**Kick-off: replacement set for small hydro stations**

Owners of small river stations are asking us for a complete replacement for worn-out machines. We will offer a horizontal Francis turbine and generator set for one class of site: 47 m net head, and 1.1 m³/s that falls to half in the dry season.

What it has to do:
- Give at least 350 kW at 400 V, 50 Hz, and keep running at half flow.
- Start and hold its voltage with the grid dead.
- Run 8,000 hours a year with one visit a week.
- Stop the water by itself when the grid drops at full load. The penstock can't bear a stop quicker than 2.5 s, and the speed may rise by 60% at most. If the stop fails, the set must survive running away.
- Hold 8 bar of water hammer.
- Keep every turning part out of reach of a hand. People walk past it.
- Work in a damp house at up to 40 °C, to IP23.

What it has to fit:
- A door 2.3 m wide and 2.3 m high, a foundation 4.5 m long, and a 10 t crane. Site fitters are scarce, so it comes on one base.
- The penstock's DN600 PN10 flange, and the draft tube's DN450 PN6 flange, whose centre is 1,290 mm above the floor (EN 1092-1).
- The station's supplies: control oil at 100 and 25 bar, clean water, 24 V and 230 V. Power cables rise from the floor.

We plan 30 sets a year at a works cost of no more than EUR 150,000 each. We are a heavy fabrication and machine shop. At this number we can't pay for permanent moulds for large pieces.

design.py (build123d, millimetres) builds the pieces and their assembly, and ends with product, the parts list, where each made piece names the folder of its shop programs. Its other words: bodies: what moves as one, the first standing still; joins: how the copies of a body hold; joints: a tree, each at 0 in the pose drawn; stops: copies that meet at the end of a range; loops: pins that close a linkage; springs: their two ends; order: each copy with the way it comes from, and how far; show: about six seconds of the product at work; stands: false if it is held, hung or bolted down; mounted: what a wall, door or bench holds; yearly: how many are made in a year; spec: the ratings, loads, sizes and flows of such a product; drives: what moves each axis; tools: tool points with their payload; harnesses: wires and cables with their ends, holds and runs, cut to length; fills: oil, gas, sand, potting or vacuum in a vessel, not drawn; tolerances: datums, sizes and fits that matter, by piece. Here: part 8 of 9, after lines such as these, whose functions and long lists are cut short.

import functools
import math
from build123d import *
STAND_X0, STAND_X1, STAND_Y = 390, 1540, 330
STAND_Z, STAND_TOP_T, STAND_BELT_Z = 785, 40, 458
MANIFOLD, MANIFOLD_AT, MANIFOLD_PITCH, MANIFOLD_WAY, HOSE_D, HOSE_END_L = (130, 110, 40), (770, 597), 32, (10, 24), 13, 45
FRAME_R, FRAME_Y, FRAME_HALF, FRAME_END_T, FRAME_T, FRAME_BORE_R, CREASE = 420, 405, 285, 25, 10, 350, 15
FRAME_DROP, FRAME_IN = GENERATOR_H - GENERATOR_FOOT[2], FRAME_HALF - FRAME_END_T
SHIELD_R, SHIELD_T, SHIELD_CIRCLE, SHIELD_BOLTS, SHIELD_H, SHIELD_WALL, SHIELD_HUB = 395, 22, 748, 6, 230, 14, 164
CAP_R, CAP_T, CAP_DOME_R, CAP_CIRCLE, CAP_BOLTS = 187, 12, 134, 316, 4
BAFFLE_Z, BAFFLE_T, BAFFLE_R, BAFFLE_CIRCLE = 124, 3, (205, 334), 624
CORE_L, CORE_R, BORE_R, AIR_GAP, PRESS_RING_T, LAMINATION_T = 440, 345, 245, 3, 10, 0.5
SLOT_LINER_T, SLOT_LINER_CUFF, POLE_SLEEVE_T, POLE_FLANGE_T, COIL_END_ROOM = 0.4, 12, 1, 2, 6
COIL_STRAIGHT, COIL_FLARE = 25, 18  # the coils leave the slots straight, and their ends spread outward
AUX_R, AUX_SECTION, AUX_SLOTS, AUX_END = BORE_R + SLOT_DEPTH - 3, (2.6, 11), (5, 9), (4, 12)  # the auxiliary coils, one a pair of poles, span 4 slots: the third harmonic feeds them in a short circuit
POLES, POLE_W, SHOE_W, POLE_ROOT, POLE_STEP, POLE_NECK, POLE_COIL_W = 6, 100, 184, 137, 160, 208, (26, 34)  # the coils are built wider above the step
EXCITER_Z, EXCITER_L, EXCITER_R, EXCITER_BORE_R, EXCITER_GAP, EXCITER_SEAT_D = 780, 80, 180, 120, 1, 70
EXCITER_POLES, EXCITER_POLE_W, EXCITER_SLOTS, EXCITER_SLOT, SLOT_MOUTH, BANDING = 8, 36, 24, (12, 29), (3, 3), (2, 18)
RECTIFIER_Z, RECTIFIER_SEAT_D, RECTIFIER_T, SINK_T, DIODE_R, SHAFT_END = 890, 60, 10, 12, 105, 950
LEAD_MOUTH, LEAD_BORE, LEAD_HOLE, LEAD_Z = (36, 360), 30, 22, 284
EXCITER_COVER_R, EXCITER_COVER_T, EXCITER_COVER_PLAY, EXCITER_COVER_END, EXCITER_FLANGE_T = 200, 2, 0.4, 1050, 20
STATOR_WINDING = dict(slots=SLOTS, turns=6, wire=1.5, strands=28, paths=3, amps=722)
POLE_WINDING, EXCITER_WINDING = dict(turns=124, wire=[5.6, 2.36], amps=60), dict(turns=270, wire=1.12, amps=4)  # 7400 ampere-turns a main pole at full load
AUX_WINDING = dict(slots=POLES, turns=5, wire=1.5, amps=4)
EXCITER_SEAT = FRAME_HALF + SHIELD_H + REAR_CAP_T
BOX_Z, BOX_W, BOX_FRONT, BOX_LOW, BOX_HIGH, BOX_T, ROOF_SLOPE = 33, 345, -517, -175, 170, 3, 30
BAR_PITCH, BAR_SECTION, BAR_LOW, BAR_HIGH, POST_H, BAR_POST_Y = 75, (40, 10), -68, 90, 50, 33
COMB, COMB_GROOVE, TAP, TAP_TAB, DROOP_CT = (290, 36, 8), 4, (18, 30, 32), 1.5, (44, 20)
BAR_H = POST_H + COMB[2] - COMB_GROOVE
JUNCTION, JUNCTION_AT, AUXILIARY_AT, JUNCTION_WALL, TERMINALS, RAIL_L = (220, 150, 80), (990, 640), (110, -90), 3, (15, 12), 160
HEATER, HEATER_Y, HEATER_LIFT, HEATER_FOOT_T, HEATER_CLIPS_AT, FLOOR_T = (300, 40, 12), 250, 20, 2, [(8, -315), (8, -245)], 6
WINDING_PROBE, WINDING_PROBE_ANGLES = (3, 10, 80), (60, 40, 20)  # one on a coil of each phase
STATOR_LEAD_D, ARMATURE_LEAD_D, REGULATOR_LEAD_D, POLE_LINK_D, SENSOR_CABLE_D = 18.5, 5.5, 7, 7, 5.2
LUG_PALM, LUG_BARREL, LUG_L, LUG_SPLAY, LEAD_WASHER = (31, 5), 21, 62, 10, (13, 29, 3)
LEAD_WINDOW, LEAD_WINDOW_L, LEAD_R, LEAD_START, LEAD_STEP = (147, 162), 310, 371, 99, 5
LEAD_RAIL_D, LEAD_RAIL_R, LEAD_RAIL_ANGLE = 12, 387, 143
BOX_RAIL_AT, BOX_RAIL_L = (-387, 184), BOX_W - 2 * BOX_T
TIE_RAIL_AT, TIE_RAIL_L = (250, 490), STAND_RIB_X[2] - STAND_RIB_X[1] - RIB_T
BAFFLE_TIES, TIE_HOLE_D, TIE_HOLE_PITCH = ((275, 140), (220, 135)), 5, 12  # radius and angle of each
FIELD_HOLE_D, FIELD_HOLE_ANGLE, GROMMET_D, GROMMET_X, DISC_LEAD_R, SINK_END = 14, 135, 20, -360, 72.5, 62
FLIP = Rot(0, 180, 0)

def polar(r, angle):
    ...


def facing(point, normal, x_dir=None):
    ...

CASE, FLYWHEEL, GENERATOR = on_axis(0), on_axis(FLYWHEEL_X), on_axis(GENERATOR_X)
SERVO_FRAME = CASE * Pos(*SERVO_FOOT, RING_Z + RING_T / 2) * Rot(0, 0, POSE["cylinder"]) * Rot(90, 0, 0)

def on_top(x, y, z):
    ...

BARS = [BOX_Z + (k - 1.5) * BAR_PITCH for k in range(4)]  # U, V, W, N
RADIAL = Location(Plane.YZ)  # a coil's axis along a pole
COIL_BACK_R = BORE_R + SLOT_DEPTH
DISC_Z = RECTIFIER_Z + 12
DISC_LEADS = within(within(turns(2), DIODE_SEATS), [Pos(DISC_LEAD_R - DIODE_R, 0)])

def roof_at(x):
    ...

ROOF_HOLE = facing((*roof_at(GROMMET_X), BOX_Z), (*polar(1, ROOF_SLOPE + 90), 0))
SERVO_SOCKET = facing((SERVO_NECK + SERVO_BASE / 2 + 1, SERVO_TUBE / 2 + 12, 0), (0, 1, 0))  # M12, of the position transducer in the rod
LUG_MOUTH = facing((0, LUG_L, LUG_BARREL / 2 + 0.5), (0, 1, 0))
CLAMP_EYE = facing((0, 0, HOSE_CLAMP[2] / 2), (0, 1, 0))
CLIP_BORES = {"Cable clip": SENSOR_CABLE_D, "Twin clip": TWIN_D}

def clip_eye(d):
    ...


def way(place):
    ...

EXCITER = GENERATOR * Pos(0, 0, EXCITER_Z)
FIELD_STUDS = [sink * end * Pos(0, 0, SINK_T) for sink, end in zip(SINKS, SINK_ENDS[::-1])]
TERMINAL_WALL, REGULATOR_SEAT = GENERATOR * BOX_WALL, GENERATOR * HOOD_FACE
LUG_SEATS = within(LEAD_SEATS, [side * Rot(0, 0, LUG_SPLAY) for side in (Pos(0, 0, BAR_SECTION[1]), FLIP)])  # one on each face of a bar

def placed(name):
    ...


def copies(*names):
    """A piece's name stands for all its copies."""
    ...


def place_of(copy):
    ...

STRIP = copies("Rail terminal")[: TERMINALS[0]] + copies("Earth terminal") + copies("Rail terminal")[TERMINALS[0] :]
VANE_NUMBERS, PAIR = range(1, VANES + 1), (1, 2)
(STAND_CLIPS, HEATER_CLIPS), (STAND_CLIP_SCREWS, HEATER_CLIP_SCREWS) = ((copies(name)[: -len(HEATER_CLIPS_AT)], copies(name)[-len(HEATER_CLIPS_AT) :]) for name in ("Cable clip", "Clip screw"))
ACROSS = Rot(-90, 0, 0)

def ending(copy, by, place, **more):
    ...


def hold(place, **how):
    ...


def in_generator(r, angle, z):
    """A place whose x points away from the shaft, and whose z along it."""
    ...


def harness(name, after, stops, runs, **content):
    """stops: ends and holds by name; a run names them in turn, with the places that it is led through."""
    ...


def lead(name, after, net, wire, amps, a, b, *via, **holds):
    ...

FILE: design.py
def hose(name, outlet, user, *via, **holds):
    a, b = (ending(copy, "fitting", place_of(copy) * Pos(0, 0, HOSE_END_L)) for copy in (user, f"Manifold hose end-{outlet}"))
    return harness(name, "Hose clamp-1", {"a": a, "b": b, **holds}, [["a", *via, "b"]], cables=[{"kind": "hydraulic hose DN6 1SN, 225 bar", "d": HOSE_D, "from": "a", "to": "b"}])


def brake_hose(k, *via):
    return hose(f"Brake hose {k}", 3 - k, f"Brake hose end-{k}", "clamp", *via, clamp=hold(place_of(f"Hose clamp-{k}") * CLAMP_EYE, by=f"Hose clamp-{k}"))


def over_edge(k, name="Cable clip"):
    return Pos(clipped(k, name)["at"][0], STAND_Y + 35, STAND_Z - STAND_TOP_T)


def clipped(k, name="Cable clip"):
    return hold(place_of(f"{name}-{k}") * clip_eye(CLIP_BORES[name]), by=f"{name}-{k}")


def tied(x, angle):
    """On the tie rail: at 90 on top of it, at 0 behind it. The cables are tied before the junction box goes on."""
    return hold(facing((x, *TIE_RAIL_AT), (1, 0, 0), (0, 1, 0)) * Pos(*polar((LEAD_RAIL_D + SENSOR_CABLE_D) / 2, angle)), tie="Tie rail-1", after=STAND_CLIP_SCREWS[-1])


def terminal_end(k):
    return ending(STRIP[k - 1], "ferrule", place_of(STRIP[k - 1]) * facing((0, -24, 23), (0, -1, 0)))


def sensor_cables(name, *sensors):
    """Each from its sensor, by the holds and places of its route, up through a gland to three terminals; cores: net, pin and colour."""
    stops, runs, cables, wires = {}, [], [], []
    for sensor, cores, gland, *route in sensors:
        mouth, start, strip = place_of(f"Cable gland-{gland}"), f"sensor {gland}", f"strip {gland}"
        runs.append([start])
        for step in route:
            shared = next((key for key, stop in stops.items() if isinstance(step, dict) and stop == step), None)
            if shared and runs[-1][-1] in stops:  # it has run with the cable before it, and leaves it here
                runs.append([])
            if isinstance(step, dict):
                key = shared or f"{'tie' if 'tie' in step else 'clip'} {len(stops) + 1}"
                stops[key], step = step, key
            runs[-1].append(step)
        terminals = {f"t{k}": terminal_end(k) for k in range(3 * gland - 2, 3 * gland + 1)}
        stops |= {start: sensor, f"gland {gland}": hold(mouth * Pos(0, 0, 10), by=f"Cable gland-{gland}"), strip: hold(mouth * Pos(0, 0, -14) * FLIP, by="strip"), **terminals}
        runs[-1] += [f"gland {gland}", strip]
        runs += [[strip, terminal] for terminal in terminals]
        cables.append({"kind": "3x0.34 screened cable", "d": SENSOR_CABLE_D, "from": start, "to": strip, "cores": [[net, pin, str(k), colour, 0.1] for k, (net, pin, colour) in enumerate(cores, 1)]})
        wires += [[net, f"{strip}.{k}", f"{terminal}.1", f"0.34 mm2 {colour}", 0.1] for k, ((net, _, colour), terminal) in enumerate(zip(cores, terminals), 1)]
    return harness(name, "Cable gland-1", stops, runs, cables=cables, wires=wires)


def bearing_probe(k, gland, *route):
    probe = ending(f"Bearing probe-{k}", "lead", place_of(f"Bearing probe-{k}") * Pos(0, 0, 45))
    return probe, [(f"PT{k}A", "1", "white"), (f"PT{k}B", "2", "red"), (f"PT{k}C", "3", "red")], gland, *route

def stator_lead(k):
    """Out behind the core, along its back, under the lead rail, through the window and over the box rail."""
    phase, angle, start, z = "UVWN"[k // 2], LEAD_START + k * LEAD_STEP, FRAME_IN - 13, BOX_Z + (k - 3.5) * BAR_PITCH / 2
    winding = ending("Stator winding-1", "weld", in_generator(COIL_BACK_R + 1, angle, start) * RADIAL)
    lug = ending(f"Terminal bar-{k // 2 + 1}", "ring M12", LUG_SEATS[k] * LUG_MOUTH, drawn=f"Cable lug-{k + 1}", amps=400, mm2=150)
    tie = hold(in_generator(LEAD_R, LEAD_RAIL_ANGLE, z) * ACROSS, by="tape", on="Lead rail-1")
    brace = hold(GENERATOR * Pos(*BOX_RAIL_AT, z) * Pos(0, (LEAD_RAIL_D + STATOR_LEAD_D) / 2) * RADIAL, by="tape", on="Box rail-1")
    along = [in_generator(LEAD_R + 8, angle, at) for at in (start - 50, z + 50)[: 1 + (z < 120)]]
    return lead(f"Stator lead {k + 1}", "Bar bolt-1", phase, "150 mm2 silicone " + ("brown", "black", "grey", "blue")[k // 2], STATOR_WINDING["amps"] / 2, winding, lug, *along, "tie", "brace", tie=tie, brace=brace)


def heater_leads():
    """Up the back wall, and through it to the first three terminals of the auxiliary box."""
    grommet, cores = place_of("Auxiliary grommet-1"), {"PE": "green-yellow", "HN": "blue", "HL": "brown"}
    stops = {"heater": ending("Standstill heater-1", "lead", place_of("Standstill heater-1") * facing((0, HEATER[1] / 2, HEATER_LIFT + HEATER[2] + 12), (0, 1, 0))),
             **{f"clip {k}": clipped(len(STAND_CLIPS) + k) for k in PAIR}, "box": hold(grommet * Pos(0, 0, 8)), **{net: terminal_end(TERMINALS[0] + k) for k, net in enumerate(cores, 1)}}
    runs = [{"via": ["heater", "clip 1", "clip 2", grommet * Pos(0, 0, -30), "box"], "cover": "sleeve"}, *(["box", net] for net in cores)]
    return harness("Heater leads", "@terminal strip 2", stops, runs, wires=[[net, f"heater.{k}", f"{net}.1", f"1.5 mm2 PTFE {cores[net]}", 1.1] for k, net in enumerate(cores, 1)])


def winding_probe_leads():
    """Along the press ring and behind the core to the other nine terminals of the auxiliary box."""
    grommet, face = place_of("Auxiliary grommet-2"), -CORE_L / 2 - PRESS_RING_T
    cores = [(phase, pin, colour) for phase in "UVW" for pin, colour in enumerate(("white", "red", "red"), 1)]
    stops = {**{phase: ending(probe, "lead", place_of(probe) * Pos(0, WINDING_PROBE[2] / 2 - 4, WINDING_PROBE[0])) for phase, probe in zip("UVW", copies("Winding probe"))},
             **{f"tape {k}": hold(in_generator(CORE_R - 15, angle - 10, face - 3) * ACROSS, by="tape", on="Press ring-1") for k, angle in enumerate(WINDING_PROBE_ANGLES, 1)},
             "core": hold(in_generator(CORE_R + 2.5, 348, face + 60), by="tape", on="Stator core-1"),
             "box": hold(grommet * Pos(0, 0, 8)), **{f"{phase}{pin}": terminal_end(TERMINALS[0] + k) for k, (phase, pin, _) in enumerate(cores, 4)}}
    runs = [["U", "tape 1", "tape 2", "tape 3"], ["V", "tape 2"], ["W", "tape 3"], {"via": ["tape 3", in_generator(CORE_R + 8, 354, face - 8), "core", grommet * Pos(0, 0, -30), "box"], "cover": "sleeve"},
            *(["box", f"{phase}{pin}"] for phase, pin, _ in cores)]
    return harness("Winding probe leads", "@stator", stops, runs, wires=[[f"PT{phase}{pin}", f"{phase}.{pin}", f"{phase}{pin}.1", f"0.25 mm2 PTFE {colour}", 0.1] for phase, pin, colour in cores])


# All coils of a field are wound the same way. Neighbours are linked finish to finish and start to start in turn, so that north and south poles alternate.
FINISH, START = 0, 1


def exciter_tail(k, tail):
    place = EXCITER * Rot(0, 0, k * 360 / EXCITER_POLES) * Pos(EXCITER_BORE_R + (15 if tail == START else 29), 0, -EXCITER_L / 2 - 20) * FLIP
    return ending(f"Exciter coil-{k % EXCITER_POLES + 1}", "solder", place)


def exciter_link(k):
    tail = START if k % 2 else FINISH
    return lead(f"Exciter link {k - 3}", "Exciter coil-8", f"F{k - 3}", "1.5 mm2 silicone black", EXCITER_WINDING["amps"], exciter_tail(k, tail), exciter_tail(k + 1, tail))


def on_coil_end(k, tail):
    r, width = (POLE_ROOT + 12, POLE_COIL_W[0]) if tail == START else (POLE_STEP + 20, POLE_COIL_W[1])
    return in_generator(r, k * 360 / POLES, CORE_L / 2 + COIL_END_ROOM + width)


def pole_tail(k, tail, lean=0):
    return ending(f"Pole coil-{k % POLES + 1}", "weld", on_coil_end(k, tail) * Rot(-lean, 0, 0))


def pole_link(k):
    """It is taped to the ends of both coils."""
    tail, sides = START if k % 2 else FINISH, {k: 1, k + 1: -1}
    tapes = {f"tape {n}": hold(on_coil_end(n, tail) * Pos(0, side * 42, POLE_LINK_D / 2) * ACROSS, by="tape", on=f"Pole coil-{n % POLES + 1}") for n, side in sides.items()}
    return lead(f"Pole link {k - 1}", "Pole coil-6", f"P{k - 1}", "10 mm2 silicone black", POLE_WINDING["amps"], *(pole_tail(n, tail, side * 60) for n, side in sides.items()), *tapes, **tapes)


def regulator_harness():
    """The auxiliary winding feeds the regulator, which senses V to W through fused taps, and the current in U for its droop;
    its output goes beside the rear bearing to the starts of the exciter's first and last coil."""
    between, hole, rail = sum(BARS[2:]) / 2, CAP_CIRCLE / 2, LEAD_RAIL_R + (LEAD_RAIL_D + REGULATOR_LEAD_D) / 2
    stops = {**{ref: {"board": "Regulator board-1", "ref": ref, "fitted_in_place": True} for ref in ("J1", "J2", "J3")}, "plus": exciter_tail(3, START), "minus": exciter_tail(4, START),
             **{f"Z{k}": ending("Auxiliary winding-1", "solder", in_generator(AUX_R + AUX_END[0], LEAD_RAIL_ANGLE + 5 + 3 * k, CORE_L / 2 + COIL_STRAIGHT - 6) * RADIAL, after="@stator") for k in PAIR},
             "hood": hold(GENERATOR * ROOF_HOLE * Pos(0, 0, 8)),
             **{net: ending(copy, "ferrule", place_of(copy) * Pos(13 + TAP[0] / 2, TAP[1] / 2, TAP[2] - 6) * ACROSS) for net, copy in zip("VW", copies("Voltage tap"))},
             "droop": ending("Droop transformer-1", "lead", LUG_SEATS[0] * facing((0, LUG_L - DROOP_CT[1] - 1, LUG_BARREL + 6), (0, -1, 0))),
             "eaves": hold(GENERATOR * Pos(*roof_at(-485), BARS[1]) * Pos(*polar(BOX_T + 2.5, ROOF_SLOPE - 90)), by="tape", on="Terminal box-1"),
             "bars": hold(TERMINAL_WALL * Pos(between, BAR_HIGH + 25, BAR_H + 24) * ACROSS), "roof": hold(GENERATOR * facing((-398, 204, BOX_Z), polar(1, ROOF_SLOPE))),
             **{f"tie {k}": hold(in_generator(rail, LEAD_RAIL_ANGLE, z), tie="Lead rail-1") for k, z in zip(PAIR, (BARS[2], FRAME_IN - 50))},
             "sill": hold(in_generator(FRAME_R + REGULATOR_LEAD_D / 2, LEAD_WINDOW[1] + 1.5, BOX_Z + 45) * ACROSS, by="tape", on="Frame wrapper-1"),
             **{name: hold(in_generator(r, LEAD_RAIL_ANGLE, z), by="tape", on="Stator winding-1", after="@stator") for name, r, z in (("neck", 310, 292), ("head", 318, 342))},
             **{f"baffle {k}": hold(in_generator(r, angle, FRAME_HALF + BAFFLE_Z + REGULATOR_LEAD_D / 2) * RADIAL, tie="Air baffle-2") for k, (r, angle) in enumerate(BAFFLE_TIES, 1)},
             "seal": hold(in_generator(hole + 3, FIELD_HOLE_ANGLE, EXCITER_SEAT + EXCITER_FLANGE_T - 4), by="glue", on="Exciter frame-1"), "coils": hold(in_generator(hole - 8, FIELD_HOLE_ANGLE + 15, EXCITER_Z - 130))}
    past_bearing = [*(place_of("Baffle grommet-1") * Pos(0, 0, z) for z in (-10, 10)), "baffle 1", "baffle 2", in_generator(hole, FIELD_HOLE_ANGLE, FRAME_HALF + SHIELD_HUB - 16)]
    runs = [["V", "bars"], ["W", "bars"], ["droop", "eaves", "bars"], ["coils", "plus"], ["coils", "minus"], ["hood", "J1"], ["hood", "J2"], ["hood", "J3"], ["neck", "Z1"], ["neck", "Z2"],
            *({"via": via, "cover": "sleeve"} for via in (["bars", "sill", "roof", "hood"],
                                                          ["roof", in_generator(FRAME_R - 18, 147.5, BOX_Z), "tie 1", "tie 2", in_generator(CORE_R + 20, LEAD_RAIL_ANGLE + 3, FRAME_IN - 12), "neck", "head", *past_bearing, "seal", "coils"]))]
    wires = [["VS", "V.1", "J2.1", "1.5 mm2 silicone black", 0.1], ["WS", "W.1", "J2.3", "1.5 mm2 silicone grey", 0.1], *([net, f"droop.{k}", f"J3.{k}", "0.75 mm2 silicone violet", 0.1] for k, net in zip(PAIR, ("S1", "S2>GND"))),
             *([f"Z{k}", f"Z{k}.1", f"J1.{k}", "1.5 mm2 silicone yellow", AUX_WINDING["amps"]] for k in PAIR),
             ["F+", "J1.3", "plus.1", "1.5 mm2 silicone red", EXCITER_WINDING["amps"]], ["F-", "J1.4", "minus.1", "1.5 mm2 silicone white", EXCITER_WINDING["amps"]]]
    return harness("Regulator", "@exciter field", stops, runs, wires=wires)


def armature_lead(k):
    """Each phase goes to one forward and one reverse diode; the disc holds the lead against being flung out."""
    diode, hole = copies("Forward diode", "Reverse diode")[k], GENERATOR * DISC_LEADS[k]
    winding = ending("Armature winding-1", "weld", hole * Pos(25, 0, EXCITER_Z + EXCITER_L / 2 + 34))
    tag = ending(diode, "solder", place_of(diode) * facing((-4, 0, 22), (-1, 0, 0)))
    return lead(f"Armature lead {k + 1}", "@rectifier", "X" + "UVW"[k % 3], "6 mm2 silicone black", 35, winding, tag, "disc", disc=hold(hole * Pos(0, 0, DISC_Z + RECTIFIER_T / 2), by="Rectifier disc-1"))


def field_leads():
    """From the diodes' sinks through the bore of the shaft to the starts of the first and the last pole coil."""
    bore, cross = GENERATOR * Pos(0, 6 - LEAD_MOUTH[0] / 2, SHAFT_END - 10), GENERATOR * on_top(0, 60, LEAD_Z - 5)
    stops = {**{name: ending(f"Diode sink-{k}", "ring M6", stud * Rot(0, -90, 0), row=way(stud)) for name, k, stud in zip(("plus", "minus"), PAIR, FIELD_STUDS)},
             "first": pole_tail(1, START, 45), "last": pole_tail(2, START, -45), "bore": hold(bore, by="glue", on="Generator shaft-1"), "cross": hold(cross, by="glue", on="Generator shaft-1", after="Rotor collar-1")}
    runs = [["plus", "bore"], ["minus", "bore"], ["bore", GENERATOR * Pos(0, -4, LEAD_Z + 40), "cross"], ["cross", "first"], ["cross", "last"]]
    wires = [["P+", "plus.1", "first.1", "10 mm2 silicone red", POLE_WINDING["amps"]], ["P-", "minus.1", "last.1", "10 mm2 silicone white", POLE_WINDING["amps"]]]
    return harness("Field leads", "@rectifier", stops, runs, wires=wires)


# from each end or hold to the next
FREE_LENGTHS = {
    "Brake hose 1": (385, 345), "Brake hose 2": (385, 805), "Servo hose 1": (1190,), "Servo hose 2": (1025,),
    "Probe cable 1": (270, 400, 285, 150, 80, 24, 65, 60, 55, 330, 165, 95, 24, 55, 50, 50),
    "Probe cable 2": (265, 395, 300, 150, 80, 24, 57, 60, 65), "Pickup cable": (360, 255, 305, 150, 78, 97, 24, 51, 53, 56),
    "Feedback cable": (465, 145, 235, 150, 110, 125, 95, 24, 50, 50, 50),
    **{f"Stator lead {k + 1}": (length, 101, 104 if k % 2 else 134) for k, length in enumerate((675, 605, 530, 455, 380, 305, 230, 176))},
    "Regulator": (120, 70, 135, 145, 85, 110, 130, 130, 120, 105, 110, 95, 105, 80, 120, 145, 140, 53, 135, 67, 200, 115),
    "Heater leads": (145, 75, 190, 47, 47, 47), "Winding probe leads": (80, 120, 120, 80, 80, 190, 145, 55, 55, 50, 50, 50, 50, 50, 55, 55),
    **{f"Exciter link {k}": (150 if k % 2 else 135,) for k in range(1, EXCITER_POLES)},
    "Armature lead": (61, 55), "Field leads": (130, 130, 730, 125, 125),
    **{f"Pole link {k}": (42, 120 if k % 2 else 83, 42) for k in range(1, POLES)},
}
HARNESSES = [
    brake_hose(1, Pos(805, 410, 716)), brake_hose(2, Pos(1200, 440, 680), Pos(900, 470, 590)),
    hose("Servo hose 1", 3, "Servo hose end-1", Pos(450, 870, 1050), Pos(750, 620, 700)), hose("Servo hose 2", 4, "Servo hose end-2", Pos(430, 840, 930), Pos(690, 590, 680)),
    sensor_cables("Probe cable 1", bearing_probe(1, 5, clipped(1, "Twin clip"), clipped(2, "Twin clip"), over_edge(2, "Twin clip"), clipped(3, "Twin clip"), tied(885, 90)),
                  bearing_probe(3, 4, clipped(1, "Twin clip"), clipped(3, "Twin clip"), tied(910, 180))),
    sensor_cables("Probe cable 2", bearing_probe(2, 1, clipped(1), clipped(2), over_edge(2), clipped(5), tied(1095, 90))),
    sensor_cables("Pickup cable", (ending("Speed pickup-1", "M12 4", place_of("Speed pickup-1") * Pos(0, 0, -61) * FLIP), [("+24V", "1", "brown"), ("0V", "3", "blue"), ("SPEED", "4", "black")],
                                   2, clipped(3), clipped(4), over_edge(4), clipped(6), tied(1150, 90), tied(1075, 0))),
    sensor_cables("Feedback cable", (ending("Servomotor barrel-1", "M12 4", SERVO_FRAME * SERVO_SOCKET), [("+24V", "1", "brown"), ("0V", "3", "blue"), ("STROKE", "4", "black")],
                                     3, clipped(8), clipped(9), Pos(685, 310, 725), clipped(7), tied(715, 90), tied(820, 0), tied(942, 0))),
    *(stator_lead(k) for k in range(len(LUG_SEATS))),
    regulator_harness(), heater_leads(), winding_probe_leads(),
    *(exciter_link(k) for k in range(4, EXCITER_POLES + 3)),
    *(armature_lead(k) for k in range(len(DISC_LEADS))),
    field_leads(),
    *(pole_link(k) for k in range(2, POLES + 1)),
]

if __name__ == "__main__":
    assembly = Compound(children=[
        *placed("Sole plate"),  # Sole plate
        *placed("Platform side web"),  # Platform side web
        *placed("Platform end web"),  # Platform end web
        *placed("Platform rib"),  # Platform rib
        *placed("Base web"),  # Base web
        *placed("Cross web"),  # Cross web
        *placed("Base rib"),  # Base rib
        *placed("Platform sleeve"),  # Platform sleeve
        *placed("Anchor sleeve"),  # Anchor sleeve
        *placed("Base post"),  # Base post
        *placed("Platform deck"),  # Platform deck
        *placed("Deck"),  # Deck
        *placed("Near pad"),  # Near pad
        *placed("Far pad"),  # Far pad
        *placed("Stand front wall"),  # Stand front wall
        *placed("Stand back wall"),  # Stand back wall
        *placed("Stand cross wall"),  # Stand cross wall
        *placed("Stand rib"),  # Stand rib
        *placed("Stand belt"),  # Stand belt
        *placed("Tie rail"),  # Tie rail
        *placed("Stand top"),  # Stand top
        *placed("Thrust pedestal pad"),  # Thrust pedestal pad
        *placed("Guide pedestal pad"),  # Guide pedestal pad
        *placed("Plinth wall"),  # Plinth wall
        *placed("Plinth back wall"),  # Plinth back wall
        *placed("Plinth end"),  # Plinth end
        *placed("Plinth rib"),  # Plinth rib
        *placed("Plinth belt"),  # Plinth belt
        *placed("Plinth end belt"),  # Plinth end belt
        *placed("Plinth top"),  # Plinth top
        *placed("Plinth pad"),  # Plinth pad
        *placed("Levelling screw"),  # Levelling screw
        *placed("Earth bar"),  # Earth bar
        *placed("Earth bar bolt"),  # Earth bar bolt
        *placed("Earth stud"),  # Earth stud
        *placed("Earth stud nut"),  # Earth stud nut
        *placed("Stay ring"),  # Stay ring
        *placed("Stay vane"),  # Stay vane
        *placed("Shell segment A"),  # Shell segment A
        *placed("Shell segment B"),  # Shell segment B
        *placed("Shell segment C"),  # Shell segment C
        *placed("Shell segment D"),  # Shell segment D
        *placed("Shell segment E"),  # Shell segment E
        *placed("Shell segment F"),  # Shell segment F
        *placed("Shell segment G"),  # Shell segment G
        *placed("Shell segment H"),  # Shell segment H
        *placed("Shell segment I"),  # Shell segment I
        *placed("Shell segment J"),  # Shell segment J
        *placed("Shell segment K"),  # Shell segment K
        *placed("Shell segment L"),  # Shell segment L
        *placed("Shell segment M"),  # Shell segment M
        *placed("Shell segment N"),  # Shell segment N
        *placed("Shell segment O"),  # Shell segment O
        *placed("Shell segment P"),  # Shell segment P
        *placed("Shell segment Q"),  # Shell segment Q
        *placed("Shell segment R"),  # Shell segment R
        *placed("Shell segment S"),  # Shell segment S
        *placed("Shell segment T"),  # Shell segment T
        *placed("Shell segment U"),  # Shell segment U
        *placed("Shell segment V"),  # Shell segment V
        *placed("Shell segment W"),  # Shell segment W
        *placed("Right throat"),  # Right throat
        *placed("Left throat"),  # Left throat
        *placed("Inlet cone"),  # Inlet cone
        *placed("Inlet flange"),  # Inlet flange
        *placed("Leg back"),  # Leg back
        *placed("Leg side"),  # Leg side
        *placed("Leg front"),  # Leg front
        *placed("Front saddle"),  # Front saddle
        *placed("Back saddle"),  # Back saddle
        *placed("Saddle side"),  # Saddle side
        *placed("Near foot"),  # Near foot
        *placed("Far foot"),  # Far foot
        *placed("Near packer"),  # Near packer
        *placed("Far packer"),  # Far packer
        *placed("Near lug"),  # Near lug
        *placed("Far lug"),  # Far lug
        *placed("Servo gusset"),  # Servo gusset
        *placed("Servo seat"),  # Servo seat
        *placed("Servo lug"),  # Servo lug
        *placed("Tapping boss"),  # Tapping boss
        *placed("Nameplate holder"),  # Nameplate holder
        *placed("Turbine nameplate"),  # Turbine nameplate
        *placed("Nameplate screw"),  # Nameplate screw
        *placed("Drain pipe"),  # Drain pipe
        *placed("Drain valve body"),  # Drain valve body
        *placed("Drain valve spindle"),  # Drain valve spindle
        *placed("Drain nipple"),  # Drain nipple
        *placed("Gauge seal"),  # Gauge seal
        *placed("Pressure gauge"),  # Pressure gauge
        *placed("Vent plug"),  # Vent plug
        *placed("Case washer"),  # Case washer
        *placed("Case bolt"),  # Case bolt
        *placed("Case dowel"),  # Case dowel
        *placed("Head cover"),  # Head cover
        *placed("Outlet cover"),  # Outlet cover
        *placed("Crown labyrinth"),  # Crown labyrinth
        *placed("Band labyrinth"),  # Band labyrinth
        *placed("Crown labyrinth screw"),  # Crown labyrinth screw
        *placed("Band labyrinth screw"),  # Band labyrinth screw
        *placed("Cover dowel"),  # Cover dowel
        *placed("Cover seal"),  # Cover seal
        *placed("Head cover bolt"),  # Head cover bolt
        *placed("Outlet cover bolt"),  # Outlet cover bolt
        *placed("Inner stem bush"),  # Inner stem bush
        *placed("Outer stem bush"),  # Outer stem bush
        *placed("Stub bush"),  # Stub bush
        *placed("Guide vane"),  # Guide vane
        *placed("Stem seal"),  # Stem seal
        *placed("Lever key"),  # Lever key
        *placed("Vane lever"),  # Vane lever
        *placed("Lever pin"),  # Lever pin
        *placed("Vane arm"),  # Vane arm
        *placed("Lever cap"),  # Lever cap
        *placed("Lever bolt"),  # Lever bolt
        *placed("Shear pin"),  # Shear pin
        *placed("Shear pin screw"),  # Shear pin screw
        *placed("Vane link"),  # Vane link
        *placed("Link bush"),  # Link bush
        *placed("Link pin"),  # Link pin
        *placed("Regulating ring"),  # Regulating ring
        *placed("Ring liner"),  # Ring liner
        *placed("Liner pin"),  # Liner pin
        *placed("Ring grease nipple"),  # Ring grease nipple
        *placed("Ring keeper"),  # Ring keeper
        *placed("Keeper bolt"),  # Keeper bolt
        *placed("Servo pin"),  # Servo pin
        *placed("Servo circlip"),  # Servo circlip
        *placed("Servomotor barrel"),  # Servomotor barrel
        *placed("Servomotor rod"),  # Servomotor rod
        *placed("Servo lock nut"),  # Servo lock nut
        *placed("Servo clevis"),  # Servo clevis
        *placed("Seal box"),  # Seal box
        *placed("Box seal"),  # Box seal
        *placed("Seal box screw"),  # Seal box screw
        *placed("Packing ring"),  # Packing ring
        *placed("Lantern ring"),  # Lantern ring
        *placed("Gland"),  # Gland
        *placed("Gland stud"),  # Gland stud
        *placed("Gland nut"),  # Gland nut
        *placed("Drain block"),  # Drain block
        *placed("Balance pipe"),  # Balance pipe
        *placed("Balance flange"),  # Balance flange
        *placed("Pipe gasket"),  # Pipe gasket
        *placed("Leak pipe"),  # Leak pipe
        *placed("Leak flange"),  # Leak flange
        *placed("Fitting seal"),  # Fitting seal
        *placed("Leak fitting"),  # Leak fitting
        *placed("Flush fitting"),  # Flush fitting
        *placed("Flush pipe"),  # Flush pipe
        *placed("Drip tray"),  # Drip tray
        *placed("Tray weir"),  # Tray weir
        *placed("Tray bolt"),  # Tray bolt
        *placed("Balance port bolt"),  # Balance port bolt
        *placed("Pipe foot bolt"),  # Pipe foot bolt
        *placed("Runner crown"),  # Runner crown
        *placed("Runner blade"),  # Runner blade
        *placed("Runner band"),  # Runner band
        *placed("Runner key"),  # Runner key
        *placed("Runner washer"),  # Runner washer
        *placed("Runner nut"),  # Runner nut
        *placed("Runner cone"),  # Runner cone
        *placed("Cone lock washer"),  # Cone lock washer
        *placed("Cone screw"),  # Cone screw
        *placed("Turbine shaft"),  # Turbine shaft
        *placed("Shaft sleeve"),  # Shaft sleeve
        *placed("Sleeve seal"),  # Sleeve seal
        *placed("Sleeve screw"),  # Sleeve screw
        *placed("Oil disc"),  # Oil disc
        *placed("Oil disc screw"),  # Oil disc screw
        *placed("Water thrower"),  # Water thrower
        *placed("Flywheel"),  # Flywheel
        *placed("Flywheel key"),  # Flywheel key
        *placed("Flywheel nut"),  # Flywheel nut
        *placed("Speed wheel"),  # Speed wheel
        *placed("Coupling key"),  # Coupling key
        *placed("Turbine coupling"),  # Turbine coupling
        *placed("Generator coupling"),  # Generator coupling
        *placed("Coupling pin"),  # Coupling pin
        *placed("Coupling buffer"),  # Coupling buffer
        *placed("Coupling washer"),  # Coupling washer
        *placed("Coupling nut"),  # Coupling nut
        *placed("Thrust pedestal"),  # Thrust pedestal
        *placed("Guide pedestal"),  # Guide pedestal
        *placed("Pedestal washer"),  # Pedestal washer
        *placed("Pedestal stud"),  # Pedestal stud
        *placed("Pedestal nut"),  # Pedestal nut
        *placed("Pedestal dowel"),  # Pedestal dowel
        *placed("Pedestal dowel nut"),  # Pedestal dowel nut
        *placed("Stop pin"),  # Stop pin
        *placed("Lower shell"),  # Lower shell
        *placed("Upper shell"),  # Upper shell
        *placed("Oil ring"),  # Oil ring
        *placed("Pad carrier"),  # Pad carrier
        *placed("Lower pad carrier"),  # Lower pad carrier
        *placed("Thrust pad"),  # Thrust pad
        *placed("Pad spring"),  # Pad spring
        *placed("Thrust pad screw"),  # Thrust pad screw
        *placed("Felt ring"),  # Felt ring
        *placed("Thrust cap"),  # Thrust cap
        *placed("Guide cap"),  # Guide cap
        *placed("Cap dowel"),  # Cap dowel
        *placed("Cap dowel nut"),  # Cap dowel nut
        *placed("Thrust cap bolt"),  # Thrust cap bolt
        *placed("Guide cap bolt"),  # Guide cap bolt
        *placed("Thrust lid gasket"),  # Thrust lid gasket
        *placed("Guide lid gasket"),  # Guide lid gasket
        *placed("Thrust lid"),  # Thrust lid
        *placed("Guide lid"),  # Guide lid
        *placed("Lid spacer"),  # Lid spacer
        *placed("Scraper shim"),  # Scraper shim
        *placed("Oil scraper"),  # Oil scraper
        *placed("Oil tube"),  # Oil tube
        *placed("Scraper screw"),  # Scraper screw
        *placed("Breather"),  # Breather
        *placed("Lid screw"),  # Lid screw
        *placed("Cap eye bolt"),  # Cap eye bolt
        *placed("Plug seal"),  # Plug seal
        *placed("Oil plug"),  # Oil plug
        *placed("Oil level gauge"),  # Oil level gauge
        *placed("Bearing probe"),  # Bearing probe
        *placed("Speed pickup"),  # Speed pickup
        *placed("Pickup nut"),  # Pickup nut
        *placed("Speed wheel cover"),  # Speed wheel cover
        *placed("Wheel cover screw"),  # Wheel cover screw
        *placed("Sump gasket"),  # Sump gasket
        *placed("Cooler plate"),  # Cooler plate
        *placed("Cooler tube"),  # Cooler tube
        *placed("Cooler fins"),  # Cooler fins
        *placed("Cooler gasket"),  # Cooler gasket
        *placed("Cooler cover"),  # Cooler cover
        *placed("Cooler screw"),  # Cooler screw
        *placed("Brake body"),  # Brake body
        *placed("Brake piston"),  # Brake piston
        *placed("Brake seal"),  # Brake seal
        *placed("Brake cover seal"),  # Brake cover seal
        *placed("Brake spring"),  # Brake spring
        *placed("Brake shoe"),  # Brake shoe
        *placed("Brake lining"),  # Brake lining
        *placed("Brake cover"),  # Brake cover
        *placed("Brake cover screw"),  # Brake cover screw
        *placed("Brake bolt"),  # Brake bolt
        *placed("Port seal"),  # Port seal
        *placed("Bleed plug"),  # Bleed plug
        *placed("Oil manifold"),  # Oil manifold
        *placed("Manifold screw"),  # Manifold screw
        *placed("Gallery plug"),  # Gallery plug
        *placed("Manifold hose end"),  # Manifold hose end
        *placed("Brake hose end"),  # Brake hose end
        *placed("Servo hose end"),  # Servo hose end
        *placed("Hose clamp"),  # Hose clamp
        *placed("Hose clamp screw"),  # Hose clamp screw
        *placed("Guard hood"),  # Guard hood
        *placed("Guard side"),  # Guard side
        *placed("Arch mesh"),  # Arch mesh
        *placed("Upper mesh"),  # Upper mesh
        *placed("Lower mesh"),  # Lower mesh
        *placed("Guard foot"),  # Guard foot
        *placed("Guard boss"),  # Guard boss
        *placed("Guard eye bolt"),  # Guard eye bolt
        *placed("Guard bolt"),  # Guard bolt
        *placed("Frame end"),  # Frame end
        *placed("Core bar"),  # Core bar
        *placed("Lead rail"),  # Lead rail
        *placed("Frame wrapper"),  # Frame wrapper
        *placed("Frame front"),  # Frame front
        *placed("Frame back"),  # Frame back
        *placed("Frame floor"),  # Frame floor
        *placed("Generator foot"),  # Generator foot
        *placed("Generator shim"),  # Generator shim
        *placed("Generator dowel"),  # Generator dowel
        *placed("Frame earth stud"),  # Frame earth stud
        *placed("Frame earth nut"),  # Frame earth nut
        *placed("Frame lug"),  # Frame lug
        *placed("Generator nameplate"),  # Generator nameplate
        *placed("Louvre panel"),  # Louvre panel
        *placed("Louvre screw"),  # Louvre screw
        *placed("Generator washer"),  # Generator washer
        *placed("Generator bolt"),  # Generator bolt
        *placed("End shield"),  # End shield
        *placed("Rear shield"),  # Rear shield
        *placed("Shield bolt"),  # Shield bolt
        *placed("Air baffle"),  # Air baffle
        *placed("Baffle bolt"),  # Baffle bolt
        *placed("Baffle grommet"),  # Baffle grommet
        *placed("Air screen"),  # Air screen
        *placed("Rear screen"),  # Rear screen
        *placed("Screen screw"),  # Screen screw
        *placed("Outer bearing cap"),  # Outer bearing cap
        *placed("Rear bearing cap"),  # Rear bearing cap
        *placed("Front inner cap"),  # Front inner cap
        *placed("Inner bearing cap"),  # Inner bearing cap
        *placed("Grease nipple"),  # Grease nipple
        *placed("Grease relief plug"),  # Grease relief plug
        *placed("Bearing cap bolt"),  # Bearing cap bolt
        *placed("Ball bearing outer ring"),  # Ball bearing outer ring
        *placed("Ball bearing inner ring"),  # Ball bearing inner ring
        *placed("Bearing circlip"),  # Bearing circlip
        *placed("Wave spring"),  # Wave spring
        *placed("Stator core"),  # Stator core
        *placed("Duct spacer"),  # Duct spacer
        *placed("Core cleat"),  # Core cleat
        *placed("Slot liner"),  # Slot liner
        *placed("Press ring"),  # Press ring
        *placed("Core screw"),  # Core screw
        *placed("Core key"),  # Core key
        *placed("Auxiliary winding"),  # Auxiliary winding
        *placed("Stator winding"),  # Stator winding
        *placed("Slot wedge"),  # Slot wedge
        *placed("Generator shaft"),  # Generator shaft
        *placed("Rotor key"),  # Rotor key
        *placed("Rotor core"),  # Rotor core
        *placed("Pole coil"),  # Pole coil
        *placed("Pole sleeve"),  # Pole sleeve
        *placed("Pole flange"),  # Pole flange
        *placed("Pole tip flange"),  # Pole tip flange
        *placed("Damper bar"),  # Damper bar
        *placed("Damper plate"),  # Damper plate
        *placed("Coil rod"),  # Coil rod
        *placed("Coil brace"),  # Coil brace
        *placed("Rotor collar"),  # Rotor collar
        *placed("Fan"),  # Fan
        *placed("Fan key"),  # Fan key
        *placed("Fan circlip"),  # Fan circlip
        *placed("Exciter frame"),  # Exciter frame
        *placed("Exciter bolt"),  # Exciter bolt
        *placed("Exciter field core"),  # Exciter field core
        *placed("Exciter coil"),  # Exciter coil
        *placed("Exciter magnet"),  # Exciter magnet
        *placed("Armature key"),  # Armature key
        *placed("Armature core"),  # Armature core
        *placed("Armature winding"),  # Armature winding
        *placed("Armature band"),  # Armature band
        *placed("Armature circlip"),  # Armature circlip
        *placed("Rectifier hub"),  # Rectifier hub
        *placed("Rectifier disc"),  # Rectifier disc
        *placed("Disc screw"),  # Disc screw
        *placed("Diode sink"),  # Diode sink
        *placed("Sink screw"),  # Sink screw
        *placed("Forward diode"),  # Forward diode
        *placed("Reverse diode"),  # Reverse diode
        *placed("Varistor"),  # Varistor
        *placed("Varistor screw"),  # Varistor screw
        *placed("Field lead screw"),  # Field lead screw
        *placed("Exciter cover"),  # Exciter cover
        *placed("Exciter cover end"),  # Exciter cover end
        *placed("Exciter cowl"),  # Exciter cowl
        *placed("Cowl cheek"),  # Cowl cheek
        *placed("Exciter cover screw"),  # Exciter cover screw
        *placed("Terminal box"),  # Terminal box
        *placed("Box cheek"),  # Box cheek
        *placed("Box rail"),  # Box rail
        *placed("Box lid"),  # Box lid
        *placed("Gland plate"),  # Gland plate
        *placed("Box screw"),  # Box screw
        *placed("Blanking plug"),  # Blanking plug
        *placed("Post stud"),  # Post stud
        *placed("Busbar insulator"),  # Busbar insulator
        *placed("Bar comb"),  # Bar comb
        *placed("Terminal bar"),  # Terminal bar
        *placed("Voltage tap"),  # Voltage tap
        *placed("Bar bolt"),  # Bar bolt
        *placed("Cable lug"),  # Cable lug
        *placed("Lead bolt"),  # Lead bolt
        *placed("Lead washer"),  # Lead washer
        *placed("Lead nut"),  # Lead nut
        *placed("Droop transformer"),  # Droop transformer
        *placed("Roof grommet"),  # Roof grommet
        *placed("Frame earth washer"),  # Frame earth washer
        *placed("Frame earth bolt"),  # Frame earth bolt
        *placed("Regulator hood"),  # Regulator hood
        *placed("Hood cheek"),  # Hood cheek
        *placed("Entry cheek"),  # Entry cheek
        *placed("Control plug"),  # Control plug
        *placed("Regulator lid"),  # Regulator lid
        *placed("Regulator lid screw"),  # Regulator lid screw
        *placed("Board standoff"),  # Board standoff
        *placed("Thermal pad"),  # Thermal pad
        *placed("Regulator board"),  # Regulator board
        *placed("Standoff screw"),  # Standoff screw
        *placed("Board screw"),  # Board screw
        *placed("Junction box"),  # Junction box
        *placed("Auxiliary box"),  # Auxiliary box
        *placed("Auxiliary grommet"),  # Auxiliary grommet
        *placed("Junction lid"),  # Junction lid
        *placed("Junction box screw"),  # Junction box screw
        *placed("Junction lid screw"),  # Junction lid screw
        *placed("Cable gland"),  # Cable gland
        *placed("Entry plug"),  # Entry plug
        *placed("Terminal rail"),  # Terminal rail
        *placed("Rail screw"),  # Rail screw
        *placed("Earth terminal"),  # Earth terminal
        *placed("Rail terminal"),  # Rail terminal
        *placed("Rail end stop"),  # Rail end stop
        *placed("Standstill heater"),  # Standstill heater
        *placed("Heater screw"),  # Heater screw
        *placed("Winding probe"),  # Winding probe
        *placed("Cable clip"),  # Cable clip
        *placed("Twin clip"),  # Twin clip
        *placed("Clip screw"),  # Clip screw
    ])

product = {
    "name": "Horizontal Francis turbine and generator set, 400 kW",
    "yearly": 30,
